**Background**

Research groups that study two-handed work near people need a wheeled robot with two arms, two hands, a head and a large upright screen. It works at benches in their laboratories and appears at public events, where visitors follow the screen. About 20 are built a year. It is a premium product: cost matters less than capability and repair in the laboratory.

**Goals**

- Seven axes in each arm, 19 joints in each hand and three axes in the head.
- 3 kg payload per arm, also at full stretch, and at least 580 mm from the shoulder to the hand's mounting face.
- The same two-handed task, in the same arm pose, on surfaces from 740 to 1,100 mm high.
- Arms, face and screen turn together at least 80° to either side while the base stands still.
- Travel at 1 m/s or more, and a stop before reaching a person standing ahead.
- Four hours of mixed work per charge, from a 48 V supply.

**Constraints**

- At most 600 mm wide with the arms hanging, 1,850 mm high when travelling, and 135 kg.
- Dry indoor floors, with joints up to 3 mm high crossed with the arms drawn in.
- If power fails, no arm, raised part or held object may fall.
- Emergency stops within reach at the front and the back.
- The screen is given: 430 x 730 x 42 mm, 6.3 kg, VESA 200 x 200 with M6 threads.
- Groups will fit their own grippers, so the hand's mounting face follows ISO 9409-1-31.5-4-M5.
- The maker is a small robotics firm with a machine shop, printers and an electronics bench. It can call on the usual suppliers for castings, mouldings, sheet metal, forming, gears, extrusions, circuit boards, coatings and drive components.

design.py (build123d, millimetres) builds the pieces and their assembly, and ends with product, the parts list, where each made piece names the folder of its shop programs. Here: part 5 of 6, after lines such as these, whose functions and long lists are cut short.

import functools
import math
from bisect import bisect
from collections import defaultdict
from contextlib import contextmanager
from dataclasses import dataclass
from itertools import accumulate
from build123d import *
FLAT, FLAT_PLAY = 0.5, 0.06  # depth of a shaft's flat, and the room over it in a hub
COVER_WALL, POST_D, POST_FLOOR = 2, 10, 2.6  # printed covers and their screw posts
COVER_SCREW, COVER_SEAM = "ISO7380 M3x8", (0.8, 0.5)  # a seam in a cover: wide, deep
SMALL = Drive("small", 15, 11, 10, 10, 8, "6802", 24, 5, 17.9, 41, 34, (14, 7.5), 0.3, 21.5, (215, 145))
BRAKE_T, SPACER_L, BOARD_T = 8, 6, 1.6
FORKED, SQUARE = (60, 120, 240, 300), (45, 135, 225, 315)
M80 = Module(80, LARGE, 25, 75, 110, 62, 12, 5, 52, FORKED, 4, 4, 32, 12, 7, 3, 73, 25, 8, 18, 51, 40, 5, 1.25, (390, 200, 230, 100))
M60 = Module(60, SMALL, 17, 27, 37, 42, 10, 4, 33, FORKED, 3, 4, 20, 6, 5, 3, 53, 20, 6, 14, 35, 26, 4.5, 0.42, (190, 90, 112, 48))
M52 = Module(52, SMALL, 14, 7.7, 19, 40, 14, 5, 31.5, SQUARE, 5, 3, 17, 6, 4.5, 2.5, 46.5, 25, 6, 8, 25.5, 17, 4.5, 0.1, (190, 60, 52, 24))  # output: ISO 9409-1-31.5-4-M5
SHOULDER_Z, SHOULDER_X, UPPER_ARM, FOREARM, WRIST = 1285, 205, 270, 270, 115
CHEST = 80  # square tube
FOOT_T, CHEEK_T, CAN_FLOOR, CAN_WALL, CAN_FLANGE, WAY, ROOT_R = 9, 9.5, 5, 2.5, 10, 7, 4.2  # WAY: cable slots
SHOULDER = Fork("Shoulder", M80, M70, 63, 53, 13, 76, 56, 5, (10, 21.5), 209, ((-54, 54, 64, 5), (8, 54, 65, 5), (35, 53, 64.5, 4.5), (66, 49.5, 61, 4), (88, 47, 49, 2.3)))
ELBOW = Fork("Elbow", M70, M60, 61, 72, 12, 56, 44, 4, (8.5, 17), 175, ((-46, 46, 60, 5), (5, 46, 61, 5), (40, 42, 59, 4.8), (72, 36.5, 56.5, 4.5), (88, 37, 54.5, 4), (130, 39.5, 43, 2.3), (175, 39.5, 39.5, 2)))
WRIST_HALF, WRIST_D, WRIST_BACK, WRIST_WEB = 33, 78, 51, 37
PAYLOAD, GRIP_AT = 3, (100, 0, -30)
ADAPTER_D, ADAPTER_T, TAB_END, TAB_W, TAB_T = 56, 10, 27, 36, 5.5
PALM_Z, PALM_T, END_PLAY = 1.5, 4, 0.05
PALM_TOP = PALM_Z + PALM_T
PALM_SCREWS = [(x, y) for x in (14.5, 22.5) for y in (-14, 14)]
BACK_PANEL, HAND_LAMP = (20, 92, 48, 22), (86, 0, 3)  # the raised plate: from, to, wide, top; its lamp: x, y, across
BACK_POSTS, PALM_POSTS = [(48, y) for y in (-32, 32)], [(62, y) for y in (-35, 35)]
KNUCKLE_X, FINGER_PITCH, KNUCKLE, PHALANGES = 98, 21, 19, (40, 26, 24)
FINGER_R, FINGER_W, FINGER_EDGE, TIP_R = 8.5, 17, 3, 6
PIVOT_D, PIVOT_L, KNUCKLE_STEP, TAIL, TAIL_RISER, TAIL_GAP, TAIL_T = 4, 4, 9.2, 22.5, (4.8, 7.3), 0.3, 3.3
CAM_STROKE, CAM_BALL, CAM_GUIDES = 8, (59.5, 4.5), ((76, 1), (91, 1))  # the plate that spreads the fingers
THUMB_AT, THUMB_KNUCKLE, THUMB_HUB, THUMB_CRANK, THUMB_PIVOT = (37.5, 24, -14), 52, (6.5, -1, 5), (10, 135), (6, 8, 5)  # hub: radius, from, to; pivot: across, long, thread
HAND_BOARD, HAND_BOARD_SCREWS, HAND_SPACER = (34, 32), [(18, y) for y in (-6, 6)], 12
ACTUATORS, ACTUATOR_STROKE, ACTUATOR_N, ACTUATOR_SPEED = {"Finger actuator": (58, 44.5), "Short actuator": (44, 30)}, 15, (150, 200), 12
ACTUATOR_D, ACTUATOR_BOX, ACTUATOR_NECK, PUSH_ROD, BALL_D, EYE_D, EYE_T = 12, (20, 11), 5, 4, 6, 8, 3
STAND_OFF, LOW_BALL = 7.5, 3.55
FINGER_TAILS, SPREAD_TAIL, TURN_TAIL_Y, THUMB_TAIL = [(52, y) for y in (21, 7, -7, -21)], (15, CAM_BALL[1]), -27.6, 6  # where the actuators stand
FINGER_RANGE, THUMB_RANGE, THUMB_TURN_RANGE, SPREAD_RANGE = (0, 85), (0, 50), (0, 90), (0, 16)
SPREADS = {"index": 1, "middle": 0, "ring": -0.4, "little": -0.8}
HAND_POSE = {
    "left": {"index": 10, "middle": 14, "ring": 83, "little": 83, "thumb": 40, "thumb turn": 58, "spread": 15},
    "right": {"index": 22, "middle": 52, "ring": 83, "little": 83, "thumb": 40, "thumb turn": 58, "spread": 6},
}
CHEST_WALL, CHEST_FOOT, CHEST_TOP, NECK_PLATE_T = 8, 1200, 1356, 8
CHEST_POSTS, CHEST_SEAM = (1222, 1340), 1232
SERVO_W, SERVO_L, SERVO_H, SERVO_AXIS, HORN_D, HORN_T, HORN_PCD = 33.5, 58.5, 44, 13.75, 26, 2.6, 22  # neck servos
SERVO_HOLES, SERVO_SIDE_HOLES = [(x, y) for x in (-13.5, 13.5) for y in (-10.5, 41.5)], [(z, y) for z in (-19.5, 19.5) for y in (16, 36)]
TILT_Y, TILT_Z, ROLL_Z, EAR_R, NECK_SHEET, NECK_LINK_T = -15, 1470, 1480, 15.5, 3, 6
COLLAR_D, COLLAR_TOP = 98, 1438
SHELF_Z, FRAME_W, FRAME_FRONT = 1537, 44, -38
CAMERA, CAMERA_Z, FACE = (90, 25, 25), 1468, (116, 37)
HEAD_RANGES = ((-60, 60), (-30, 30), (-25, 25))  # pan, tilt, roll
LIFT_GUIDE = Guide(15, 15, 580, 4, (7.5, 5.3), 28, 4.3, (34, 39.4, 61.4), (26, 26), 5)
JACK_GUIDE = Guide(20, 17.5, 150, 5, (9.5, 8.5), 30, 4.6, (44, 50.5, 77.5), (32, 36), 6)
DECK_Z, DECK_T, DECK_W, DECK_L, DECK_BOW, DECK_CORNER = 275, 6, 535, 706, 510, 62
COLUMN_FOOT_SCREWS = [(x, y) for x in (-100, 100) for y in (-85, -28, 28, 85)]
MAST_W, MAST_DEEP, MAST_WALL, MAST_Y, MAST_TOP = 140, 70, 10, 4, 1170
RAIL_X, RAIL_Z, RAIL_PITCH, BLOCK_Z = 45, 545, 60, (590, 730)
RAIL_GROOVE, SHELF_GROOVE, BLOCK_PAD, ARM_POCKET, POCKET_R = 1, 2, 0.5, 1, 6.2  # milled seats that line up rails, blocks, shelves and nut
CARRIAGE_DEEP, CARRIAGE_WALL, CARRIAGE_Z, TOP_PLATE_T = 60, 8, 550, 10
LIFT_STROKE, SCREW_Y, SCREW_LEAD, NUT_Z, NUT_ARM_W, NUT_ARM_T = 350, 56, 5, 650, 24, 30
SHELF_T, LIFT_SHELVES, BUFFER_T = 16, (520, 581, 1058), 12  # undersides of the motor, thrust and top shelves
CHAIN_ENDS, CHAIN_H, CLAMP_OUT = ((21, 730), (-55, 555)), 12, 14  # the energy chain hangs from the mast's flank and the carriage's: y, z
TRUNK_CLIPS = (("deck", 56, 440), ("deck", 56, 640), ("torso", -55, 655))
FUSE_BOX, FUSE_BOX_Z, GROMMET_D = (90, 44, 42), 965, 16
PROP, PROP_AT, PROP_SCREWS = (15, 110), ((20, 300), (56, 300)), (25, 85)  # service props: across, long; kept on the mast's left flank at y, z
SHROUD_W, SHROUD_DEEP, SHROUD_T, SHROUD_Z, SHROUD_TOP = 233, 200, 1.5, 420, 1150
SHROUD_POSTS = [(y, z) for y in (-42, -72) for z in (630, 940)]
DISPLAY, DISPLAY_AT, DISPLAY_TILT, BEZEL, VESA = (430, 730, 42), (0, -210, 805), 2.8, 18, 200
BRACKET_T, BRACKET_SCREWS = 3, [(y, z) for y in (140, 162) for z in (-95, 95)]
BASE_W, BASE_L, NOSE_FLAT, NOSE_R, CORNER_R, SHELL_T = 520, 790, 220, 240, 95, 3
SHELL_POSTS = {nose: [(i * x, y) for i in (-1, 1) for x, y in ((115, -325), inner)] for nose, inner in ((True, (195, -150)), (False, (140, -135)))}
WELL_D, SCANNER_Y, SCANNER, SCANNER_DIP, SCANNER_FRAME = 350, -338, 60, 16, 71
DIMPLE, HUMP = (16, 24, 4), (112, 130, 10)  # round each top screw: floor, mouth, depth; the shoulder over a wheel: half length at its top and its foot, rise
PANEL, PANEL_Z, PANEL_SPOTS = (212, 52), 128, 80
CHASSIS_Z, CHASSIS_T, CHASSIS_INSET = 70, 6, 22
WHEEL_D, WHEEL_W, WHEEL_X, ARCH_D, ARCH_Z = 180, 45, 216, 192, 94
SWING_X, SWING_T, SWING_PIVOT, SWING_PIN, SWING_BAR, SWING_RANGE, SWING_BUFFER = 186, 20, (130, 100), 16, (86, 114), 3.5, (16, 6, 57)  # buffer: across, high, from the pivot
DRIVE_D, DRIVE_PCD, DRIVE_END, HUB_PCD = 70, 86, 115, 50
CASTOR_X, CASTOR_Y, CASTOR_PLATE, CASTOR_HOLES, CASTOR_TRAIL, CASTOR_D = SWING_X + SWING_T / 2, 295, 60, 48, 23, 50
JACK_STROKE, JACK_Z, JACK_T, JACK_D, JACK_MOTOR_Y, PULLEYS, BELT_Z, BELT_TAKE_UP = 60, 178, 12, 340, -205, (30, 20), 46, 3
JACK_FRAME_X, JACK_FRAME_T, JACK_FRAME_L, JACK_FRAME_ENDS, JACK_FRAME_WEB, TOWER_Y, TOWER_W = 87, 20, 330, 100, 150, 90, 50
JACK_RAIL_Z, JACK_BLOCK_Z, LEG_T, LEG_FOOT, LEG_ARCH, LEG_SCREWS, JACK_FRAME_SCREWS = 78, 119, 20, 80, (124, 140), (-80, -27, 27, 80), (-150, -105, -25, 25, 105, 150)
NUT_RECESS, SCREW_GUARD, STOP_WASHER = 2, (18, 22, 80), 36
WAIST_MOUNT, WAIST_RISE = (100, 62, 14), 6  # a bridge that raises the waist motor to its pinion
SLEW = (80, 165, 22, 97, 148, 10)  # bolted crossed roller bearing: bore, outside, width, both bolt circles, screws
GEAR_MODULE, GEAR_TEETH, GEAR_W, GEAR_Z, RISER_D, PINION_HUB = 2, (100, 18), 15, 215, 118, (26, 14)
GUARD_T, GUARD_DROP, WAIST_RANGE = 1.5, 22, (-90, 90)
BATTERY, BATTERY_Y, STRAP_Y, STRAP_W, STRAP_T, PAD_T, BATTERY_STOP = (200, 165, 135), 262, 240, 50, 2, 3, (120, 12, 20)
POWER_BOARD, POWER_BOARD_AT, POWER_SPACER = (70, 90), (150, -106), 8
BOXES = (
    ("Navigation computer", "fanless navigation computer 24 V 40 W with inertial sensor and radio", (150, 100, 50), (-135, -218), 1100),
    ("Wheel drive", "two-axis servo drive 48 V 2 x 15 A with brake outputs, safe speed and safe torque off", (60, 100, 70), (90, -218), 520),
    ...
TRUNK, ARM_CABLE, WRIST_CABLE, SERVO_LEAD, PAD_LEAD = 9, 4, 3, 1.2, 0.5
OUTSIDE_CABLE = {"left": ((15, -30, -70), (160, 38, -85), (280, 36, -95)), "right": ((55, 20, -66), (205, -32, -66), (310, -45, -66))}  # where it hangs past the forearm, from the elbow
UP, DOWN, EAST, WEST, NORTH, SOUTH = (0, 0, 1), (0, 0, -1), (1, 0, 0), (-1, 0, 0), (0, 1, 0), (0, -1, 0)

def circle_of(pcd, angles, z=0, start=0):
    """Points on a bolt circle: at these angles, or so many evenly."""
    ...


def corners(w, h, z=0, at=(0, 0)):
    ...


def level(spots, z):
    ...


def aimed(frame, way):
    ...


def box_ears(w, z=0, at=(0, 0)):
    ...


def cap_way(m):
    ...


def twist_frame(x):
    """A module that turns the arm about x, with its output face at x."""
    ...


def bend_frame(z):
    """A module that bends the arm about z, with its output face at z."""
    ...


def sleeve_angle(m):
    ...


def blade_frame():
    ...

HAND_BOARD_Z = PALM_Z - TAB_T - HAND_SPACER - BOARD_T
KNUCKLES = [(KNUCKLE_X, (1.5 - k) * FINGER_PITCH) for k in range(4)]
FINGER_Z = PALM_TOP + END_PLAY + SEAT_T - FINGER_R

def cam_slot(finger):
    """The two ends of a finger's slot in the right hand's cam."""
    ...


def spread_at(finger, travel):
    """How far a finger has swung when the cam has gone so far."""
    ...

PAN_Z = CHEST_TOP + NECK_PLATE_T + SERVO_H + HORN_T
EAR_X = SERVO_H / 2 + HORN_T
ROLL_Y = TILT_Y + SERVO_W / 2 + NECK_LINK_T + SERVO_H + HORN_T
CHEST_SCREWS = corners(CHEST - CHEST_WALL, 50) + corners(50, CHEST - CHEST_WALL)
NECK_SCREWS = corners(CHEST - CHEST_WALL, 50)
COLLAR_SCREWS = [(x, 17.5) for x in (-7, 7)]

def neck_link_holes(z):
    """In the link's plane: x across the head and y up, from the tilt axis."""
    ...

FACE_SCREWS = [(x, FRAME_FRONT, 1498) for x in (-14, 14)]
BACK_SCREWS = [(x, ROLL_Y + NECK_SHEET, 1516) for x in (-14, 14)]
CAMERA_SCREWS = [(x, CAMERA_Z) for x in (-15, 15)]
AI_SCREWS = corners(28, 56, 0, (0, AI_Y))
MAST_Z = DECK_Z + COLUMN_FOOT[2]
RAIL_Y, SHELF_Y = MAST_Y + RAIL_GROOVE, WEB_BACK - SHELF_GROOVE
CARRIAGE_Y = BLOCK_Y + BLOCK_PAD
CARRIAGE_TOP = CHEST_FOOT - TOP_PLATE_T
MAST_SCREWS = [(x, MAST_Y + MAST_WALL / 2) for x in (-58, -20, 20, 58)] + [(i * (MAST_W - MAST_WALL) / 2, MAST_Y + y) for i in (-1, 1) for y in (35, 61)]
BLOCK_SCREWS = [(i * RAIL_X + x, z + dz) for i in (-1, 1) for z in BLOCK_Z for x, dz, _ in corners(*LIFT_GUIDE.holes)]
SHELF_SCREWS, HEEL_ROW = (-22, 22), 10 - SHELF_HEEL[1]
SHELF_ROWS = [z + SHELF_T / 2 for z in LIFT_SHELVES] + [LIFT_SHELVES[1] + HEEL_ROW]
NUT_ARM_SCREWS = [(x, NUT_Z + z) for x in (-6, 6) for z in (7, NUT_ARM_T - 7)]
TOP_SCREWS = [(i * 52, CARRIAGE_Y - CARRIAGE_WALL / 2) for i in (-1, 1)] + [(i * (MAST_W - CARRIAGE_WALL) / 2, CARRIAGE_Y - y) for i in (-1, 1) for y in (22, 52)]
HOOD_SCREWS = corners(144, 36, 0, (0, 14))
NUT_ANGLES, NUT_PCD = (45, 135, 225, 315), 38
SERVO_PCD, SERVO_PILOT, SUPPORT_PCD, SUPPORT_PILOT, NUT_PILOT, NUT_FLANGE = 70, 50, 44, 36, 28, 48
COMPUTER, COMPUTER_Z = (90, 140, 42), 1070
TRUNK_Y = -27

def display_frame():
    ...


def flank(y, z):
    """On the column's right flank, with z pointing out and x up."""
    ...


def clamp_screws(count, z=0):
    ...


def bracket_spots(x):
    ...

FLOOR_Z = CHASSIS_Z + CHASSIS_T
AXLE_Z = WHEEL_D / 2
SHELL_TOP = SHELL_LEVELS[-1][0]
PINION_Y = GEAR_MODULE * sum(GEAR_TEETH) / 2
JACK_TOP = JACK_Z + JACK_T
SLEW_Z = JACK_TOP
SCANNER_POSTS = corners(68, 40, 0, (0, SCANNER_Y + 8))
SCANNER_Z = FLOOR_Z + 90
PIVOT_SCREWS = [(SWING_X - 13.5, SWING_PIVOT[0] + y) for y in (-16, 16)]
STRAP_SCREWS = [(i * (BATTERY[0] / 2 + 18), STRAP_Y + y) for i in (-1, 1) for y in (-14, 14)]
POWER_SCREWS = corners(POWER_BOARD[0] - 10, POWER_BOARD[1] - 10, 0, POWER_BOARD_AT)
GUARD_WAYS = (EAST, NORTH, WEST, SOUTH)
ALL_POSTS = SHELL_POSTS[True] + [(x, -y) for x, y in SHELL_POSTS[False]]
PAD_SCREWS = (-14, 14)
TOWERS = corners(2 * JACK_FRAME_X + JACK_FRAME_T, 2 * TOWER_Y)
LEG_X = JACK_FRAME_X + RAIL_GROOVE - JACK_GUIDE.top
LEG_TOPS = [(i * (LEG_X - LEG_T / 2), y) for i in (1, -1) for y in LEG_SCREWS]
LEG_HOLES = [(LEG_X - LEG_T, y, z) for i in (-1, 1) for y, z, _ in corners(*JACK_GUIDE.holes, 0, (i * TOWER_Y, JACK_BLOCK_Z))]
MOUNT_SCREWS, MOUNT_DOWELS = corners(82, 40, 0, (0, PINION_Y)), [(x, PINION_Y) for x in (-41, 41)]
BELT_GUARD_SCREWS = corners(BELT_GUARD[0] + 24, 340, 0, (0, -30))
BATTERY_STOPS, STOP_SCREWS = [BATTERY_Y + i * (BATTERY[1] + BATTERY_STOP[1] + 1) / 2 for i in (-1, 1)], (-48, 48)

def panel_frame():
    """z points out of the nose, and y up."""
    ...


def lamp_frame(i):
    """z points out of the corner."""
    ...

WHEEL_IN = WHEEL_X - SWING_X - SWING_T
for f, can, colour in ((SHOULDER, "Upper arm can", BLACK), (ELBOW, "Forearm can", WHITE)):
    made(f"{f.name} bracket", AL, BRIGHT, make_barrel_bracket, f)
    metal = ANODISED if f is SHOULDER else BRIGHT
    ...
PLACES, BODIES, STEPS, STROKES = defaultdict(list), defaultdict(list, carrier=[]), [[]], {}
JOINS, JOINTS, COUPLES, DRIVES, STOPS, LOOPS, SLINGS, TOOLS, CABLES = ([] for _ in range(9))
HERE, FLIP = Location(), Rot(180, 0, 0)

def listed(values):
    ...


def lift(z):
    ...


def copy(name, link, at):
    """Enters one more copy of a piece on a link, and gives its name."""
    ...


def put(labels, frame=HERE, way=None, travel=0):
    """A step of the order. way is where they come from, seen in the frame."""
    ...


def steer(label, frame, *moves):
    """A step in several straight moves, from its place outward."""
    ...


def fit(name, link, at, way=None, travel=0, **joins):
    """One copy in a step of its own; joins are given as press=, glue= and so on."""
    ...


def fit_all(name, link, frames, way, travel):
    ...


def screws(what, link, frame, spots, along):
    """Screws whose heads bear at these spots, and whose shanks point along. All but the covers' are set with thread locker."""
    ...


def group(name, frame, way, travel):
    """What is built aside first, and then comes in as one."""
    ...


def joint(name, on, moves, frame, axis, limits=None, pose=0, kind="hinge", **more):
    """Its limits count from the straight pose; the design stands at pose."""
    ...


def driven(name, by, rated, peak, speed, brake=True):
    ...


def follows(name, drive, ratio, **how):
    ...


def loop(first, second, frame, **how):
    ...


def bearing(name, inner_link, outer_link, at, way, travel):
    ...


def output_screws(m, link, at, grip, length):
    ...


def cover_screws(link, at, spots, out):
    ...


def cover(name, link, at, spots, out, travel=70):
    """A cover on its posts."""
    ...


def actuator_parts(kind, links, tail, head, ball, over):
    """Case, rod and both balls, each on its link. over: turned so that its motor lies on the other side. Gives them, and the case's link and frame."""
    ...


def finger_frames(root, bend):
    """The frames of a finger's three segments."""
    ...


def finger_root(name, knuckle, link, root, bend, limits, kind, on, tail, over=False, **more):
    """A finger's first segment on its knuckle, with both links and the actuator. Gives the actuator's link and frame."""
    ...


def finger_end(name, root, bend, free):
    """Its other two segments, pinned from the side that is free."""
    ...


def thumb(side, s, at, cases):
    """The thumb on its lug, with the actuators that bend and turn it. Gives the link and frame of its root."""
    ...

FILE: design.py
def hand(side, s, at):
    palm, cam, pose = f"{side} hand", f"{side} spread cam", HAND_POSE[side]
    handed, travel = FLIP if s < 0 else HERE, CAM_STROKE * pose["spread"] / SPREAD_RANGE[1]
    on_palm = lambda spot, z: at * Pos(spot[0], s * spot[1], z)
    adapter = fit("Hand adapter", palm, at, EAST, 20)
    output_screws(M52, palm, at * twist_frame(0), ADAPTER_T - 5, 12)
    fit_all("Hand pillar", palm, [at * Pos(x, y, PALM_Z - TAB_T) * FLIP for x, y in HAND_BOARD_SCREWS], UP, 15)
    fit("Hand board", palm, at * Pos(HAND_BOARD_SCREWS[0][0], 0, HAND_BOARD_Z), DOWN, 10)
    screws("M2.5x6", palm, at, level(HAND_BOARD_SCREWS, HAND_BOARD_Z), UP)
    roots, cases = {}, {}
    with group(f"{side} palm", at, EAST, 60):
        fit("Palm plate", palm, at * lift(PALM_Z + PALM_T / 2) * handed)
        roots["thumb"] = thumb(side, s, at, cases)
        slide = fit("Spread cam", cam, at * Pos(travel, 0, PALM_TOP + PIVOT_L / 2) * handed, (0, 0, s), 10)
        guides = fit_all("Knuckle pivot", palm, [on_palm(p, PALM_TOP + PIVOT_L) for p in CAM_GUIDES], UP, 15)
        joint(f"{side} spread", palm, cam, on_palm(CAM_GUIDES[0], PALM_TOP + PIVOT_L / 2), EAST, (0, CAM_STROKE), travel, kind="slide")
        STOPS.extend(dict(joint=f"{side} spread", at=end - travel, between=[slide, guides[0]]) for end in (0, CAM_STROKE))
        for finger, spot, foot in zip(SPREADS, KNUCKLES, FINGER_TAILS):
            name, swing = f"{side} {finger}", spread_at(finger, travel)
            link, base = f"{name} knuckle" if SPREADS[finger] else palm, on_palm(spot, FINGER_Z) * Rot(0, 0, s * swing)
            roots[finger] = link, base * Pos(KNUCKLE, 0, 0)
            with group(name, base, EAST, 70):
                knuckle = fit("Knuckle", link, base)
                cases[finger] = finger_root(name, knuckle, *roots[finger], pose[finger], FINGER_RANGE, "Finger actuator", palm, on_palm(foot, PALM_Z - STAND_OFF) * FLIP, after={f"{side} spread": 0})
            screws("ISO7380 M3x8", palm, on_palm(foot, PALM_TOP), [(0, 0, 0)], DOWN)
            pin = base * Pos(-TAIL, 0, FINGER_R + TAIL_GAP + TAIL_T - 6)
            fit("Cam pin", link, pin, UP, 10, press=knuckle)
            if SPREADS[finger]:
                start, end = cam_slot(finger)
                fit("Knuckle pivot", palm, on_palm(spot, PALM_TOP + PIVOT_L), UP, 15)
                joint(f"{name} spread", palm, link, on_palm(spot, PALM_TOP), UP)
                loop(cam, link, pin * lift(1), type="slot", axis=listed(aimed(at, UP)), along=listed(aimed(at * handed, (end - start).normalized())))
            else:
                screws("M3x8", palm, base, [(0, 0, FINGER_R)], DOWN)
        tail, head = on_palm(SPREAD_TAIL, PALM_TOP + STAND_OFF), on_palm(CAM_BALL, PALM_TOP + STAND_OFF) * Pos(travel, 0, 0)
        parts, cases["spread"] = actuator_parts("Short actuator", (palm, cam, palm, cam), tail, head, "low ball", s > 0)  # in line with the cam
        put(parts, at, UP, 20)
        screws("M3x14", palm, tail, [(0, 0, 3)], DOWN)
        screws("ISO7380 M3x10", cam, head, [(0, 0, 3)], DOWN)
        driven(f"{side} spread", parts[:2], *ACTUATOR_N, ACTUATOR_SPEED)
    screws("M4x10", palm, at, level(PALM_SCREWS, PALM_TOP), DOWN)
    steer(copy(f"{side.capitalize()} palm cover", palm, at), at, (0, 0, -24), (0, -s * 100, 0))
    cover_screws(palm, at, level(PALM_POSTS, PALM_Z), DOWN)
    for finger, free in (("ring", 1), ("little", -1), ("middle", -1), ("index", 1), ("thumb", 1)):
        finger_end(f"{side} {finger}", roots[finger][1], pose[finger], s * free)
    with group(f"{side} hand back", at, UP, 40):
        back = fit("Hand back cover", palm, at)
        fit("Hand lamp", palm, at * Pos(*HAND_LAMP[:2], BACK_PANEL[3] - COVER_WALL + 0.2), DOWN, 25, glue=back)
    cover_screws(palm, at, level(BACK_POSTS, PALM_TOP), UP)
    hand_cables(side, s, at, roots, cases)
    TOOLS.append(dict(on=adapter, at=listed((at * Pos(*GRIP_AT)).position), payload_kg=PAYLOAD))


def neck_servo(name, on, moves, at, limits, way, travel, horn="Neck horn"):
    put(servo := [copy("Neck servo", on, at), copy(horn, moves, at)], HERE, way, travel)
    joint(name, on, moves, at, UP, limits)
    driven(name, servo, 2.1, 10, 120, False)


def neck_and_head():
    plate, pan = lift(CHEST_TOP), lift(PAN_Z - EAR_X)
    with group("neck foot", HERE, UP, 20):
        fit("Neck plate", "torso", plate)
        neck_servo("head pan", "torso", "neck", pan, HEAD_RANGES[0], UP, 10)
        screws("M2.5x10", "torso", plate, level(SERVO_HOLES, 3), UP)
    screws("M4x16", "torso", plate, level(NECK_SCREWS, NECK_PLATE_T), DOWN)
    for side in (HERE, Rot(0, 0, 180)):
        cover("Chest cover", "torso", side, [(0, CHEST / 2, z) for z in CHEST_POSTS], NORTH)
    for side in ("Left", "Right"):
        fit(f"{side} neck ear", "neck", lift(PAN_Z), UP, 10)
    screws("M2.5x5", "neck", HERE, circle_of(HORN_PCD, SQUARE, PAN_Z + NECK_SHEET), DOWN)
    fit("Neck collar", "neck", lift(PAN_Z), UP, 90)
    screws("M3x8", "neck", HERE, level(COLLAR_SCREWS, PAN_Z + NECK_SHEET + 5), DOWN)
    tilt = Plane(origin=(0, TILT_Y, TILT_Z), x_dir=NORTH, z_dir=EAST).location
    link = Plane(origin=(0, TILT_Y + SERVO_W / 2 + NECK_LINK_T, TILT_Z), x_dir=EAST, z_dir=SOUTH).location
    roll = Plane(origin=(0, ROLL_Y - EAR_X, ROLL_Z), x_dir=WEST, z_dir=NORTH).location
    put(servo := [copy("Neck servo", "neck link", tilt), copy("Neck horn with idler", "neck", tilt)], HERE, UP, 40)
    joint("head tilt", "neck", "neck link", tilt, UP, HEAD_RANGES[1])
    driven("head tilt", servo, 2.1, 10, 120, False)
    for i in (-1, 1):
        screws("M2.5x5", "neck", tilt, circle_of(HORN_PCD, SQUARE, i * (EAR_X + NECK_SHEET)), (0, 0, -i))
    with group("neck link", HERE, NORTH, 20):
        fit("Neck link", "neck link", link)
        neck_servo("head roll", "neck link", "head", roll, HEAD_RANGES[2], NORTH, 10)
        screws("M2.5x8", "neck link", link, neck_link_holes(NECK_LINK_T - 3)[0], DOWN)
    screws("M2.5x10", "neck link", link, neck_link_holes(0)[1], UP)
    with group("head frame", HERE, UP, 90):
        fit("Head frame", "head", HERE)
        put([copy("Depth camera", "head", HERE), copy("Camera window", "head", HERE)], HERE, SOUTH, 10)
        screws("M3x8", "head", HERE, [(x, FRAME_FRONT + NECK_SHEET, z) for x, z in CAMERA_SCREWS], SOUTH)
        fit("AI module", "head", HERE, UP, 10)
        screws("M3x8", "head", HERE, level(AI_SCREWS, SHELF_Z), UP)
    screws("M2.5x5", "head", roll, circle_of(HORN_PCD, SQUARE, EAR_X + NECK_SHEET), DOWN)
    with group("face", HERE, SOUTH, 100):
        front = fit("Head front", "head", HERE)
        fit("Face panel", "head", HERE, NORTH, 100, glue=front)
    cover_screws("head", HERE, FACE_SCREWS, SOUTH)
    fit("Head back", "head", HERE, NORTH, 90)
    screws("ISO7380 M3x6", "head", Pos(0, POST_FLOOR, 0), BACK_SCREWS, SOUTH)  # short, to pass the roll servo
    fit("Headphones", "head", HERE, UP, 150, clamp=front)


def servo_motor(name, on, at, way, travel, turned=HERE):
    put(motor := [copy(f"{name} motor", on, at), copy(f"{name} motor shaft", f"{name.lower()} motor shaft", at * turned)], at, way, travel)
    screws("M4x20" if name == "Jack" else "M4x16", on, at, circle_of(SERVO_PCD, SQUARE, -7), UP)
    return motor


def set_screw(link, at, out, shaft_d):
    fit("Set screw", link, at * Plane(origin=Vector(out) * (shaft_d / 2 - FLAT + 6), z_dir=out).location, UP, 15)


def screw_support(on, spindle, at):
    put(support := [copy("Support housing", on, at), copy("Support sleeve", spindle, at)], at, DOWN, 25)
    screws("M4x16", on, at, circle_of(SUPPORT_PCD, SQUARE, -10), UP)
    return support


def guide(rail, runner, g, on, moves, at, blocks):
    """A rail in its groove, and its blocks at these distances from its end."""
    fit(rail, on, at, NORTH, 10)
    screws(f"M{g.screw_m}x{4 * g.screw_m}", on, at, [(0, g.high - g.sink[1], z) for z in g.rail_holes], SOUTH)
    fit_all(runner, moves, [at * lift(z) for z in blocks], UP, g.long + 10)


def column():
    axis, spindle = Pos(0, SCREW_Y, 0), "lift motor shaft"
    motor_z, thrust_z, top_z = LIFT_SHELVES
    with group("column", HERE, UP, 20):
        mast = fit("Mast", "deck", HERE)
        fit("Column foot", "deck", HERE, DOWN, 10)
        screws("M6x16", "deck", HERE, level(MAST_SCREWS, DECK_Z + 6.2), UP)
        for i in (-1, 1):
            guide("Rail", "Rail block", LIFT_GUIDE, "deck", "torso", Pos(i * RAIL_X, RAIL_Y, RAIL_Z) * Rot(0, 0, 180), [z - RAIL_Z for z in BLOCK_Z])
        buffers = [fit("Lift buffer", "deck", Pos(0, MAST_Y + MAST_WALL / 2, z), NORTH, 15, glue=mast) for z in (NUT_Z - BUFFER_T, NUT_Z + NUT_ARM_T + LIFT_STROKE)]
        with group("lift screw", HERE, NORTH, 110):
            fit("Thrust shelf", "deck", axis * lift(thrust_z))
            support = screw_support("deck", spindle, axis * lift(thrust_z))
            put(ball := [copy("Lift screw", spindle, axis * lift(thrust_z + 19) * Rot(0, 0, 90)), copy("Lift nut", "torso", axis * lift(NUT_Z))], HERE, UP, 60)
            arm_ = fit("Nut arm", "torso", axis * lift(NUT_Z), UP, 440)
            fit("Coupling", spindle, axis * lift(motor_z + 17), DOWN, 20)
            set_screw(spindle, axis * lift(motor_z + 38), NORTH, 10)
            screws("M5x20", "torso", axis, circle_of(NUT_PCD, NUT_ANGLES, NUT_Z - 10), UP)
            with group("lift drive", HERE, DOWN, 35):
                fit("Motor shelf", "deck", axis * lift(motor_z))
                motor = servo_motor("Lift", "deck", axis * lift(motor_z), DOWN, 35, Rot(0, 0, 90))
            set_screw(spindle, axis * lift(motor_z + 22), NORTH, 14)
            with group("lift top", HERE, UP, 20):
                fit("Top shelf", "deck", axis * lift(top_z))
                rings = bearing("Bearing 6000", spindle, "deck", axis * lift(top_z + SHELF_T - 9), UP, 20)
            for shelf, z in zip(("Motor", "Thrust", "Top"), SHELF_ROWS):
                fit("Dowel 5", "deck", Pos(0, SHELF_Y + 5, z) * Rot(90, 0, 0), UP, 12, press=f"{shelf} shelf-1")
        screws("M6x20", "deck", HERE, [(x, MAST_Y, z) for x in SHELF_SCREWS for z in SHELF_ROWS], NORTH)
        fit("Carriage", "torso", HERE, SOUTH, 20)
        screws("M4x12", "torso", HERE, [(x, CARRIAGE_Y - CARRIAGE_WALL, z) for x, z in BLOCK_SCREWS], NORTH)
        screws("M5x16", "torso", HERE, [(x, CARRIAGE_Y - CARRIAGE_WALL, z) for x, z in NUT_ARM_SCREWS], NORTH)
        for name, size, z in (("Computer", COMPUTER, COMPUTER_Z), ("Fuse box", FUSE_BOX, FUSE_BOX_Z)):
            fit(name, "torso", at := Pos(0, CARRIAGE_Y - CARRIAGE_WALL, z) * Rot(90, 0, 0), UP, 60)
            screws("M4x10", "torso", at, box_ears(size[0], 2), DOWN)
        fit("Trunk grommet", "torso", flank(CHAIN_ENDS[1][0], FUSE_BOX_Z) * lift(-CARRIAGE_WALL), UP, 12, glue="Carriage-1")
        for name, count, places in (("Chain bracket", 2, (("deck", *CHAIN_ENDS[0]), ("torso", *CHAIN_ENDS[1]))), ("Trunk clip", 1, TRUNK_CLIPS)):
            for link, *at in places:
                fit(name, link, flank(*at), UP, 10)
                screws("M4x30", link, flank(*at), clamp_screws(count, CLAMP_OUT + 8), DOWN)
        for y, z in PROP_AT:
            fit("Service prop", "deck", at := Pos(MAST_W / 2 + PROP[0] / 2 - 1, y, z), EAST, 10)
            screws("M4x16", "deck", at, [(PROP[0] / 2 - 5, 0, dz) for dz in PROP_SCREWS], WEST)
    screws("M6x16", "deck", HERE, level(COLUMN_FOOT_SCREWS, MAST_Z), DOWN)
    JOINS.extend([[ball[0], support[1], "press"], [rings[0], ball[0], "press"]])  # the fixed bearing is held by its lock nut
    joint("lift", "deck", "torso", lift(NUT_Z), UP, (0, LIFT_STROKE), kind="slide")
    joint("lift motor", "deck", spindle, axis * lift(motor_z), UP)
    follows("lift motor", "lift", -360 / SCREW_LEAD, between=ball, unit=True)
    driven("lift", motor, 1400, 4000, 100)
    STOPS.extend(dict(joint="lift", at=at, between=[arm_, buffer]) for at, buffer in zip((0, LIFT_STROKE), buffers))

    gaiter = fit("Gaiter", "deck", HERE, UP, 950, glue="Column foot-1")
    SLINGS.append([gaiter, "deck", "torso"])  # its cuffs hold on the foot and the shroud by hook tape, and open for the lift's motor
    with group("chest", HERE, UP, 20):
        fit("Top plate", "torso", HERE)
        fit("Chest frame", "torso", HERE, UP, 10)
        screws("M5x12", "torso", HERE, level(CHEST_SCREWS, CARRIAGE_TOP + 5.5), UP)
    screws("M5x12", "torso", HERE, level(TOP_SCREWS, CHEST_FOOT - 5.5), DOWN)
    screen = display_frame()
    with group("display", screen, SOUTH, 80):
        put([copy("Display", "torso", screen), copy("Display glass", "torso", screen)])
        for side in (HERE, Rot(0, 180, 0)):
            fit("Display bracket", "torso", screen * side, NORTH, 10)
        screws("M6x12", "torso", screen, [(x, DISPLAY[2] + BRACKET_T, z) for x, z, _ in corners(VESA, VESA)], SOUTH)
    for i, side in ((1, HERE), (-1, Rot(0, 180, 0))):
        screws("M5x10", "torso", HERE, bracket_spots(i * (MAST_W / 2 + BRACKET_T)), (-i, 0, 0))
        fit_all("Shroud pillar", "torso", [Plane(origin=(i * MAST_W / 2, y, z), z_dir=(i, 0, 0)).location for y, z in SHROUD_POSTS], UP, 15)
        steer(copy("Shroud", "torso", lift((SHROUD_Z + SHROUD_TOP) / 2) * side), HERE, (0, 0, 5), (i * 130, 0, 0))
        screws("ISO7380 M4x8", "torso", HERE, [(i * SHROUD_W / 2, y, z) for y, z in SHROUD_POSTS], (-i, 0, 0))
    fit("Hood", "torso", HERE, UP, 230)
    screws(COVER_SCREW, "torso", HERE, level(HOOD_SCREWS, CHEST_FOOT + 3), DOWN)


def drive_unit(side, i):
    """A wheel on its gear motor, and the pad for a rear castor, at the two ends of a swing arm."""
    link, wheel, name = f"{side} swing arm", f"{side} wheel", f"{side} suspension"
    outward = lambda x, y, z: Plane(origin=(i * x, y, z), x_dir=(0, i, 0), z_dir=(i, 0, 0)).location
    axle, pivot, tail = outward(SWING_X + SWING_T, 0, AXLE_Z), outward(SWING_X, *SWING_PIVOT), Pos(i * CASTOR_X, CASTOR_Y, 0)
    fit("Pivot block", "carrier", Pos(i * PIVOT_SCREWS[0][0], *SWING_PIVOT), UP, 10)
    screws("M8x20", "carrier", HERE, [(i * x, y, CHASSIS_Z) for x, y in PIVOT_SCREWS], UP)
    buffers = [fit("Swing buffer", "carrier", Pos(i * CASTOR_X, SWING_PIVOT[0] + j * SWING_BUFFER[2], FLOOR_Z), UP, 10, glue="Chassis-1") for j in (1, -1)]
    with group(f"{side} drive unit", HERE, (i, 0, 0), 160):
        swing = fit("Swing arm", link, Plane(origin=(i * CASTOR_X, 0, AXLE_Z), x_dir=NORTH, z_dir=EAST).location)
        fit("Swing bush", link, pivot * lift(0.1), UP, 25, press=swing)
        fit("Castor pad", link, tail * lift(CHASSIS_Z), DOWN, 10)
        screws("M8x40", link, tail, [(0, y, SWING_BAR[1]) for y in PAD_SCREWS], DOWN)
        put(motor := [copy("Wheel motor", link, axle), copy("Wheel hub", wheel, axle)], axle, UP, 100)
        screws("M6x20", link, axle, circle_of(DRIVE_PCD, SQUARE, 7), DOWN)
        put(rim := [copy("Wheel disc", wheel, axle), copy("Tyre", wheel, axle)], axle, UP, 50)
        screws("M6x12", wheel, axle, circle_of(HUB_PCD, 6, WHEEL_IN + WHEEL_W - 5), DOWN)
    fit("Swing pivot", "carrier", pivot * lift(SWING_T), UP, 45)
    joint(name, "carrier", link, Pos(pivot.position), EAST, (-SWING_RANGE, SWING_RANGE), holds_by="load")  # the floor sets it: the wheel rises as the castor sinks
    joint(wheel, link, wheel, Pos(axle.position), EAST)
    driven(wheel, motor, 15, 40, 720)
    STOPS.extend(dict(joint=name, at=at, between=[swing, buffer]) for at, buffer in zip((-SWING_RANGE, SWING_RANGE), buffers))
    return [wheel, rim[1]]


def castor(k, on, *at):
    top, name = Pos(*at, CHASSIS_Z), f"castor {k}"
    axle = top * Pos(0, CASTOR_TRAIL, CASTOR_D / 2 - CHASSIS_Z)
    put(parts := [copy("Castor plate", on, top), copy("Castor fork", f"{name} fork", top), copy("Castor wheel", f"{name} wheel", axle * Rot(0, 90, 0))], top, DOWN, 10)
    screws("M6x8", on, top, corners(CASTOR_HOLES, CASTOR_HOLES, -2), UP)
    joint(f"{name} swivel", on, f"{name} fork", top, UP)
    joint(f"{name} wheel", f"{name} fork", f"{name} wheel", axle, EAST)
    return [f"{name} wheel", parts[2]]


def jack_and_waist():
    buffers, legs = [], []
    for side, turn in (("left", HERE), ("right", Rot(0, 0, 180))):
        buffers += [fit("Jack buffer", "carrier", turn * Pos(LEG_X - LEG_T / 2, i * TOWER_Y, FLOOR_Z), UP, 10, glue="Chassis-1") for i in (-1, 1)]
        with group(f"{side} jack guide", HERE, UP, 20):
            fit("Jack frame", "carrier", turn)
            for i in (-1, 1):
                guide("Jack rail", "Jack block", JACK_GUIDE, "carrier", "jack", turn * Pos(JACK_FRAME_X + RAIL_GROOVE, i * TOWER_Y, JACK_RAIL_Z) * Rot(0, 0, 90), [JACK_BLOCK_Z - JACK_RAIL_Z])
            legs.append(fit("Jack leg", "jack", turn, WEST, 10))
            screws("M5x25", "jack", turn, LEG_HOLES, EAST)
        screws("M8x20", "carrier", turn, [(TOWERS[-1][0], y, CHASSIS_Z) for y in JACK_FRAME_SCREWS], UP)
    support = screw_support("carrier", "jack screw", lift(CHASSIS_Z))
    pinion_at, nut_at = Pos(0, PINION_Y, JACK_TOP + WAIST_RISE), lift(JACK_Z + NUT_RECESS - 10) * FLIP  # the nut hangs down, and so stays on its screw
    with group("jack", HERE, UP, 220):
        plate = fit("Jack plate", "jack", lift(JACK_Z))
        put(ball := [copy("Jack screw", "jack screw", lift(CHASSIS_Z + 19)), copy("Jack nut", "jack", nut_at)], HERE, DOWN, 110)
        screws("M5x20", "jack", nut_at, circle_of(NUT_PCD, NUT_ANGLES), DOWN)
        fit("Screw guard", "jack", lift(JACK_Z + NUT_RECESS), UP, 80, glue=plate)
        for spot in level(MOUNT_DOWELS, JACK_TOP - 5):
            fit("Dowel 5", "jack", Pos(spot), UP, 12, press=plate)
    screws("M6x16", "jack", HERE, level(LEG_TOPS, JACK_TOP - 7.5), DOWN)  # tightened when the jack has run through its stroke, so that rails and screw line up
    with group("waist drive", HERE, UP, 150):
        fit("Waist mount", "jack", lift(JACK_TOP))
        waist = servo_motor("Waist", "jack", pinion_at, DOWN, 60)
    screws("M5x25", "jack", HERE, level(MOUNT_SCREWS, JACK_TOP + WAIST_MOUNT[2]), DOWN)
    put([copy("Slew inner ring", "deck", lift(SLEW_Z)), copy("Slew outer ring", "jack", lift(SLEW_Z))], HERE, UP, 90)
    screws("M5x25", "jack", HERE, circle_of(SLEW[4], SLEW[5], SLEW_Z + SLEW[2] - 5.4), DOWN)
    gear = fit("Waist gear", "deck", lift(GEAR_Z), UP, 70)
    pinion = fit("Waist pinion", "waist motor shaft", Pos(0, PINION_Y, GEAR_Z), UP, 35, press=waist[1])
    fit("Pinion washer", "waist motor shaft", Pos(0, PINION_Y, GEAR_Z + GEAR_W + 1), UP, 10)
    screws("M5x12", "waist motor shaft", HERE, [(0, PINION_Y, GEAR_Z + GEAR_W + 3)], DOWN)
    fit("Gear guard", "jack", lift(JACK_Z), UP, 120)
    for x, y, _ in GUARD_WAYS:
        r = JACK_D / 2 + 0.05 + GUARD_T
        screws("ISO7380 M4x8", "jack", HERE, [(r * x, r * y, JACK_Z + JACK_T / 2)], (-x, -y, 0))
    washers = fit_all("Stop washer", "carrier", [Pos(p) for p in level(TOWERS, JACK_TOP + JACK_STROKE)], UP, 25)
    screws("M6x16", "carrier", HERE, level(TOWERS, JACK_TOP + JACK_STROKE + 4), DOWN)
    motor_at = Pos(0, JACK_MOTOR_Y, FLOOR_Z) * FLIP
    motor = servo_motor("Jack", "carrier", motor_at, DOWN, 45)
    for name, under in (("Slot washer", 0), ("Nut M4", 2)):
        fit_all(name, "carrier", [motor_at * Pos(*p) for p in circle_of(SERVO_PCD, SQUARE, CHASSIS_T + under)], UP, 15)
    pulleys = []
    for name, link, at, way, d in (("Screw pulley", "jack screw", lift(BELT_Z), DOWN, 10), ("Motor pulley", "jack motor shaft", Pos(0, JACK_MOTOR_Y, BELT_Z) * FLIP, UP, 14)):
        pulleys.append(fit(name, link, at, way, 25))
        set_screw(link, at * lift(-10.3), EAST, d)
    STEPS[-1].append({"put": [belt := copy("Belt", "carrier", lift(BELT_Z))], "in_place": "wound"})
    fit("Belt guard", "carrier", HERE, DOWN, 45)
    screws("ISO7380 M4x8", "carrier", HERE, level(BELT_GUARD_SCREWS, CHASSIS_Z - GUARD_T), UP)
    JOINS.append([ball[0], support[1], "press"])  # held by the lock nut
    joint("jack", "carrier", "jack", lift(JACK_Z), UP, (0, JACK_STROKE), kind="slide")
    joint("jack screw", "carrier", "jack screw", lift(BELT_Z), UP)
    joint("jack motor", "carrier", "jack motor shaft", Pos(motor_at.position), UP)
    follows("jack screw", "jack", -360 / SCREW_LEAD, between=ball, unit=True)
    COUPLES.append(dict(follows="jack motor", drive="jack screw", between=pulleys[::-1], belt=belt))
    driven("jack", motor, 1050, 3100, 30)
    STOPS.extend([dict(joint="jack", at=0, between=[legs[0], buffers[0]]), dict(joint="jack", at=JACK_STROKE, between=[plate, washers[0]])])
    joint("waist", "jack", "deck", lift(GEAR_Z), UP, WAIST_RANGE)
    joint("waist motor", "jack", "waist motor shaft", pinion_at, UP)
    follows("waist motor", "waist", -GEAR_TEETH[0] / GEAR_TEETH[1], between=[pinion, gear])
    driven("waist", waist, 75, 110, 60)


def shell(end, turn, fittings):
    """Half of the shell, with what is set into it."""
    panel = turn * panel_frame()
    with group(f"{end} shell", HERE, UP, 260):
        skin = fit(f"{end.capitalize()} shell", "carrier", turn)
        with group(f"{end} panel", panel, DOWN, 40):
            plate = fit(f"{end.capitalize()} panel", "carrier", panel)
            for name, x in zip(fittings, (-PANEL_SPOTS, PANEL_SPOTS)):
                fit(name, "carrier", panel * Pos(x, 0, -1), UP, 45)
                fit("Panel nut", "carrier", panel * Pos(x, 0, -SHELL_T - 2.2), DOWN, 45)
            if end == "nose":
                fit("Dock contacts", "carrier", panel, DOWN, 20, glue=plate)
        JOINS.append([plate, skin, "glue"])
        for i, strip, lens in ((1, "Lamp strip", "Lamp lens"), (-1, "Mirrored lamp strip", "Mirrored lamp lens")):
            for name in (strip, lens):
                fit(name, "carrier", turn, aimed(lamp_frame(i), UP), 15, glue=skin)
        fit("Safety edge", "carrier", turn, SOUTH, 120, glue=skin)
        if end == "nose":
            fit("Scanner frame", "carrier", Pos(0, SCANNER_Y, SHELL_TOP - SCANNER_DIP), UP, 20, glue=skin)
    screws("ISO7380 M5x10", "carrier", turn, level(SHELL_POSTS[end == "nose"], SHELL_TOP - DIMPLE[2]), DOWN)


def carrier():
    fit("Chassis", "carrier", HERE)
    fit_all("Shell post", "carrier", [Pos(x, y, FLOOR_Z) for x, y in ALL_POSTS], UP, 10)
    screws("M5x16", "carrier", HERE, level(ALL_POSTS, CHASSIS_Z), UP)
    castors = [(on, i * CASTOR_X, j * CASTOR_Y) for i, side in ((-1, "right"), (1, "left")) for j, on in ((-1, "carrier"), (1, f"{side} swing arm"))]
    wheels = [drive_unit("left", 1), drive_unit("right", -1)] + [castor(k + 1, *place) for k, place in enumerate(castors)]
    for name, _, size, at, _ in BOXES:
        fit(name, "carrier", Pos(*at, FLOOR_Z), UP, 10)
        screws("M4x6", "carrier", HERE, box_ears(size[0], FLOOR_Z + 2, at), DOWN)
    fit_all("Board pillar", "carrier", [Pos(*p) for p in level(POWER_SCREWS, FLOOR_Z)], UP, 15)
    fit("Power board", "carrier", Pos(*POWER_BOARD_AT, FLOOR_Z + POWER_SPACER), UP, 10)
    screws("M3x6", "carrier", HERE, level(POWER_SCREWS, FLOOR_Z + POWER_SPACER + BOARD_T), DOWN)
    fit_all("Scanner pillar", "carrier", [Pos(*p) for p in level(SCANNER_POSTS, FLOOR_Z)], UP, 15)
    fit("Scanner", "carrier", Pos(0, SCANNER_Y, SCANNER_Z), UP, 10)
    screws("M3x8", "carrier", HERE, level(SCANNER_POSTS, SCANNER_Z + 3), DOWN)
    fit_all("Battery stop", "carrier", [Pos(0, y, FLOOR_Z) for y in BATTERY_STOPS], UP, 10)
    screws("M5x25", "carrier", HERE, [(x, y, FLOOR_Z + BATTERY_STOP[2]) for x in STOP_SCREWS for y in BATTERY_STOPS], DOWN)
    jack_and_waist()
    battery = fit("Battery", "carrier", Pos(0, BATTERY_Y, FLOOR_Z), UP, 30)
    fit("Battery pad", "carrier", Pos(0, STRAP_Y, FLOOR_Z + BATTERY[2]), UP, 10, glue=battery)
    fit("Battery strap", "carrier", Pos(0, STRAP_Y, FLOOR_Z), UP, 150)
    screws("M5x8", "carrier", HERE, level(STRAP_SCREWS, FLOOR_Z + STRAP_T), DOWN)
    shell("nose", HERE, ("Stop button", "Charging socket"))
    shell("tail", Rot(0, 0, 180), ("Main switch", "Stop button"))
    fit("Riser", "deck", lift(GEAR_Z + 6), UP, 70)
    fit("Deck", "deck", HERE, UP, 20)
    screws("M5x70", "deck", HERE, circle_of(SLEW[3], SLEW[5], DECK_Z), DOWN)
    return wheels


# ---------------------------------------------------------------- Cables
def cable(d, *runs, finish="black rubber"):
    """Each run is (link, frame, point, ...); a point may carry the cable's direction as a fourth value."""
    spots = [(link, (frame * Pos(*p[:3])).position, p[3:] and Vector(aimed(frame, p[3]))) for link, frame, *points in runs for p in points]
    chords = [(b[1] - a[1]) for a, b in zip(spots, spots[1:])]
    ways = [chords[0], *(a * (b.length / a.length) + b * (a.length / b.length) for a, b in zip(chords, chords[1:])), chords[-1]]
    CABLES.append(dict(d=d, finish=finish, through=[[link, listed(at), listed((given or way).normalized())] for (link, at, given), way in zip(spots, ways)]))


def module_leads(m, case, at):
    r = m.drive.board_pcd / 2
    cable(2.5, (case, at, (r + 0.5, 0, m.z_shield - 2.7), (r + 0.5, 0, m.z_board)), finish="red plastic")
    cable(1.2, (case, at * Rot(0, 0, 120), (r + 1.5, 0, m.z_brake + BRAKE_T), (r + 1.5, 0, m.z_board)), finish="blue plastic")


def at_plug(m, k, high):
    """Just before one of the driver board's sockets, so high over the board."""
    return circle_of(m.drive.board / 2 + 2.5, m.drive.plugs[k : k + 1], m.z_board + BOARD_T + high)[0]


def through_module(m, case, at, output, turned, k=1):
    """From one of the driver board's sockets down the wire tube to the output."""
    at, wall = at * Rot(0, 0, m.drive.plugs[k]), m.drive.tube_bore / 2 - 2.2
    return (case, at, (m.drive.board / 4, 0, m.z_board + BOARD_T + 4, WEST), (-wall, 0, m.z_board - 0.64 * m.drive.way, DOWN)), (output, turned, (0, 0, 18, DOWN))

def over_board(m, case, at, k):
    """The cores of the cable in the rear cap's side run on flat to their socket."""
    top, angle = m.z_board + BOARD_T, (m.drive.plugs[k] + 180) % 360 - 180
    cable(1.2, (case, at, (m.drive.board / 2 + 0.5, 0, top + 2, WEST), *circle_of(m.drive.way + 9, (angle / 6, angle / 2), top + 2.4), at_plug(m, k, 2.2)), finish="red plastic")


def arm_cables(side, s, links, frames):
    twist = lambda k, x: [frame * twist_frame(x) for frame in frames[k]]
    j1, j3, j5 = twist(0, -SHOULDER.neck), twist(2, -ELBOW.neck), twist(4, ELBOW.output_x - FOREARM)
    fused = [(-s * 36, -45, FUSE_BOX_Z + FUSE_BOX[1] / 2, (-s, 0, 0.6)), (-s * 52, -45, COMPUTER_Z - 55, UP), (-s * 52, -45, COMPUTER_Z + 65, UP), (-s * 24, -38, CARRIAGE_TOP - 30)]
    cable(
        ARM_CABLE, ("torso", HERE, *fused, (-s * 12, -10, CARRIAGE_TOP, (0, 0.3, 1)), (-s * 8, -3, 1250, UP)),
        ("torso", frames[0][0], (34 - SHOULDER_X, s * -5, -1, (1, 0, 0.1))), ("torso", j1[0], (*at_plug(M80, 0, 2), DOWN)))
    for f, k, before_twist, after_twist in ((SHOULDER, 1, j1, j3), (ELBOW, 3, j3, j5)):
        m, (before, after), r = f.module, frames[k], f.module.d / 2
        case, turned = before * bend_frame(f.half) * Rot(0, 0, sleeve_angle(m)), after * bend_frame(f.half)
        cable(
            ARM_CABLE, *through_module(m, links[k - 1], before_twist[0], links[k], before_twist[1]),
            (links[k], before, (-f.neck + 2, 0, 2.5, EAST), (-r - 8, 0, -11, DOWN)),
            (links[k], case, (r + 3.5, 0, cap_way(m) - 1.6, (-1, 0, 0.55)), (m.drive.board / 2 + 0.5, 0, cap_way(m), WEST)))
        over_board(m, links[k], case, 0)
        hole = (f.can_x + CAN_FLOOR + 5, 0, f.carries.d / 2 + 1)
        inside = [(hole[0] + 20, 0, 12)] if f is SHOULDER else [(hole[0], 0, 20, DOWN)]
        end = (*at_plug(f.carries, 0, 2), DOWN if f is SHOULDER else (-0.6, 0, -1))
        cable(
            ARM_CABLE, through_module(m, links[k], case, links[k + 1], turned, 1 if f is SHOULDER else 2)[0],
            (links[k + 1], after, (-4, 0, f.outer - 14, UP), (8, 0, f.outer - 2, EAST), (f.yoke_x - 2, 0, f.outer - 2, EAST), (*hole, (0.9, 0, -1) if f is SHOULDER else (0.15, 0, -1)), *inside),
            (links[k + 1], after_twist[0], end))
    forearm, wrist = frames[5]
    foot = ELBOW.output_x - FOREARM
    cable(
        ARM_CABLE, *through_module(M60, links[4], j5[0], links[5], j5[1]),
        (links[5], forearm, (foot + 7, 0, 0, EAST), (-68, 0, 20), (-42, 0, 44, (1, 0, 0.1)), (-11.5, 0, 45.5, EAST), (1, 0, 33, DOWN)),
        (links[6], wrist * blade_frame() * Rot(0, 0, SMALL.plugs[0]), (-1.8, 0, M60.z_board - 6.4, UP), (10.2, 0, M60.z_board + 5.6, EAST)))
    over_board(M60, links[6], wrist * blade_frame(), 1)
    over_board(M52, links[6], twist(6, 0)[0] * Rot(0, 0, 90), 0)
    z = WRIST_HALF - M60.z_back + 4.3
    cable(WRIST_CABLE, (links[6], wrist, (21, 0, z, EAST), (33, 0, z + 0.2, EAST), (WRIST + 4.3 - M52.z_back, 0, -27, UP), (WRIST + 4.3 - M52.z_back, 0, -21, UP)))
    upper, elbow, hand_at, low = frames[1][1], frames[3][1], frames[6][1], -SHOULDER.outer
    cable(
        ARM_CABLE, (links[1], frames[1][0] * bend_frame(SHOULDER.half), (*at_plug(M80, 2, 2), UP)),
        (links[2], upper, (14, 0, low + 1.5, EAST), (30, 0, low + 1.5, EAST), (86, 0, low + 2, EAST), (155, s * 9, low - 6)),
        (links[4], elbow, *OUTSIDE_CABLE[side]),
        (links[7], hand_at, (-14, -s * 58, -22), (18, -s * 38, 11, (0.1, s, 0.2)), (18, -s * 26, 11, (0, s, 0))))


def hand_cables(side, s, at, roots, cases):
    """A lead to each actuator and to the lamp. A pad's lead is bonded along its finger's side, and crosses each joint on its axis."""
    palm, board, flank = f"{side} hand", HAND_BOARD_Z + BOARD_T, FINGER_W / 2 + PAD_LEAD
    lead = lambda *runs: cable(SERVO_LEAD, *runs, finish="red plastic")
    inside = lambda *points: (palm, at, *[(x, s * y, z) for x, y, z in points])

    def to_pad(finger, i):
        frames = finger_frames(roots[finger][1], HAND_POSE[side][finger])
        runs = [(f"{side} {finger} segment {k + 1}", frames[k], (2, i * flank, 0, EAST), (PHALANGES[k] - 2, i * flank, 0, EAST)) for k in (0, 1)]
        return (*roots[finger], (-9, i * flank, 0, EAST), (-2, i * flank, 0, EAST)), *runs, (f"{side} {finger} segment 3", frames[2], (2, i * flank, 0, EAST), (11, i * flank, -6), (13, i * 7.8, -8.7), (14, i * 5.2, -FINGER_R - 0.5))

    for finger, (_, y), (x, foot) in zip(SPREADS, KNUCKLES, FINGER_TAILS):
        i = -math.copysign(1, y)
        cable(PAD_LEAD, inside((47, 0.4 * y, HAND_BOARD_Z - 0.5), (70, 0.6 * y, -16.3), (98, y + i * 9.5, -14), (103.5, y + i * 9.5, -4)), *to_pad(finger, s * i))
        lead(inside((46, foot / 2, board + 1), (x + 1, 0.8 * foot, board + 1.5)), (*cases[finger], (ACTUATOR_NECK + 4, 0, ACTUATOR_D / 2 + 0.3)))
    knuckle = roots["thumb"][0], roots["thumb"][1] * Pos(-THUMB_KNUCKLE, 0, 0)
    cable(PAD_LEAD, inside((36, 12, HAND_BOARD_Z - 0.5), (36, 16.8, -21)), (*knuckle, (14, s * 5.2, 1, EAST), (34, s * 5.2, 1, EAST)), *to_pad("thumb", s))
    lead(inside((44, 11, board + 1), (49.5, 16, board + 1.5)), (*cases["thumb"], (ACTUATOR_NECK, -4.3, s * 2, EAST)))
    lead(inside((37.5, -8, board + 1), (35, -18, board + 2), (33, -27, -11)), (*cases["turn"], (ACTUATOR_NECK, 10, 0, EAST)))
    rise = [(37.5, 0, board + 1), (29, -12, board + 3.5), (20, -22.5, -8), (17.5, -27.6, 3), (17.5, -23, 12)]
    lead(inside(*rise, (16, -10, 13)), (*cases["spread"], (ACTUATOR_NECK, 10, 0, EAST)))
    for dy, colour in ((0, "red plastic"), (1.2, "black plastic")):
        cable(PAD_LEAD, inside(*rise, (30, -15 + dy, 15), (70, -12 + dy, 16), (HAND_LAMP[0] - 2, dy - 0.6, BACK_PANEL[3] - COVER_WALL - 2)), finish=colour)
    lead((palm, at, (18, -s * 26, 11), (15, -s * 26.3, 3), (16, -s * 22, -9), *[(23, 9, board + 5)] * (s < 0), (24, -13, board + 1.5)))


def body_cables():
    top, bottom, face = COMPUTER_Z + COMPUTER[1] / 2, COMPUTER_Z - COMPUTER[1] / 2, CARRIAGE_Y - 30
    slack = lambda x: [(x, TRUNK_Y - 54, 112, DOWN), (x, TRUNK_Y - 27, 85, NORTH), (x, TRUNK_Y, 112, UP)]  # for the jack's stroke
    rising = lambda x: ("jack", HERE, (x, TRUNK_Y, JACK_Z, UP), (x, TRUNK_Y, JACK_TOP + 10, UP))
    out, ((fixed, high), (moving, low)) = -MAST_W / 2 - CLAMP_OUT, CHAIN_ENDS
    bend, clips = (fixed - moving) / 2, lambda link: [(out, y, z + 6, UP) for on, y, z in TRUNK_CLIPS if on == link]
    chain = ("deck", HERE, (out, fixed, high, DOWN)), ("torso", HERE, (out, fixed, low, DOWN), (out, fixed - bend, low - bend, SOUTH), (out, moving, low, UP))
    cable(
        TRUNK, ("carrier", HERE, (-5.5, TRUNK_Y - 108, 106, UP), (-5.5, TRUNK_Y - 81, 138, NORTH), *slack(-5.5)), rising(-5.5),
        ("deck", HERE, (-8, TRUNK_Y + 3, MAST_Z, UP), (-55, -20, 340), (out, 25, 385), *clips("deck"), (out, fixed + 54, high + 26, UP), (out, fixed + 27, high + 53, SOUTH), (out, fixed, high + 26, DOWN)), *chain,
        ("torso", HERE, *clips("torso"), (out - 16, moving, FUSE_BOX_Z - 30, UP), (-MAST_W / 2, moving, FUSE_BOX_Z, EAST), (-FUSE_BOX[0] / 2, moving, FUSE_BOX_Z, EAST)))
    cable(CHAIN_H, *chain, finish="black plastic")
    cable(
        6, ("carrier", HERE, (170, -168, 138, NORTH), (140, -140, 138), (45, -128, 140), (8, -100, 134), *slack(6)), rising(6),
        ("deck", HERE, (5, TRUNK_Y + 3, MAST_Z, UP), (0, 10, 335, (0, 1, 0.2)), (0, SCREW_Y, LIFT_SHELVES[0] - 148, UP)))
    cable(7, ("torso", HERE, (-20, face, FUSE_BOX_Z + FUSE_BOX[1] / 2), (-20, face, bottom)))
    cable(6, ("torso", HERE, (4.5, face - 20, bottom + 12, (0, -1, -0.6)), (4, -84, 970, DOWN), (3, -84, 900)), ("torso", display_frame(), (0, 100, 55, (0, -0.7, -1)), (0, DISPLAY[2], 20, SOUTH)))
    floor = CHEST_TOP + NECK_PLATE_T
    rise = ("torso", HERE, (0, face, top, UP), (0, -12, CARRIAGE_TOP, (0, 0.3, 1)), (0, -22, 1300, UP))
    cable(
        5, rise, ("torso", HERE, (0, -25, floor, UP)), ("neck", HERE, (0, -29, PAN_Z, UP), (0, -29, COLLAR_TOP, UP)),
        ("head", HERE, (12, -32, 1448.5), (33, -33, 1460), (37, -24, 1482), (33, -12, 1510), (29, -8, SHELF_Z + NECK_SHEET, UP)))
    cable(3.5, ("head", HERE, (-38, FRAME_FRONT, CAMERA_Z, NORTH), (-38, -20, 1488), (-29, -8, SHELF_Z + NECK_SHEET, UP)))
    cable(2.5, ("torso", HERE, (-6, face, top, UP), (-5, -8, CARRIAGE_TOP, (0, 0.3, 1)), (-7, -22, 1300, UP), (-8, -25, floor, UP), (-8, -SERVO_AXIS, floor + 18, (0, 1, 0.4))), finish="red plastic")
    cable(2.5, ("torso", HERE, (6, -SERVO_AXIS, floor + 22, (0, -1, 0.3))), ("neck", HERE, (3.5, -27, PAN_Z, UP), (3.5, -27, COLLAR_TOP - 4, UP)), ("neck link", HERE, (3, -18, TILT_Z - SERVO_AXIS, (0, 0.3, 1))), finish="red plastic")
    cable(2.5, ("neck link", HERE, (0, TILT_Y, TILT_Z + 45, (0, 0.3, 1)), (0, 4, ROLL_Z + 52, NORTH), (0, 20, ROLL_Z + 45, (0, 1, -1))), finish="red plastic")
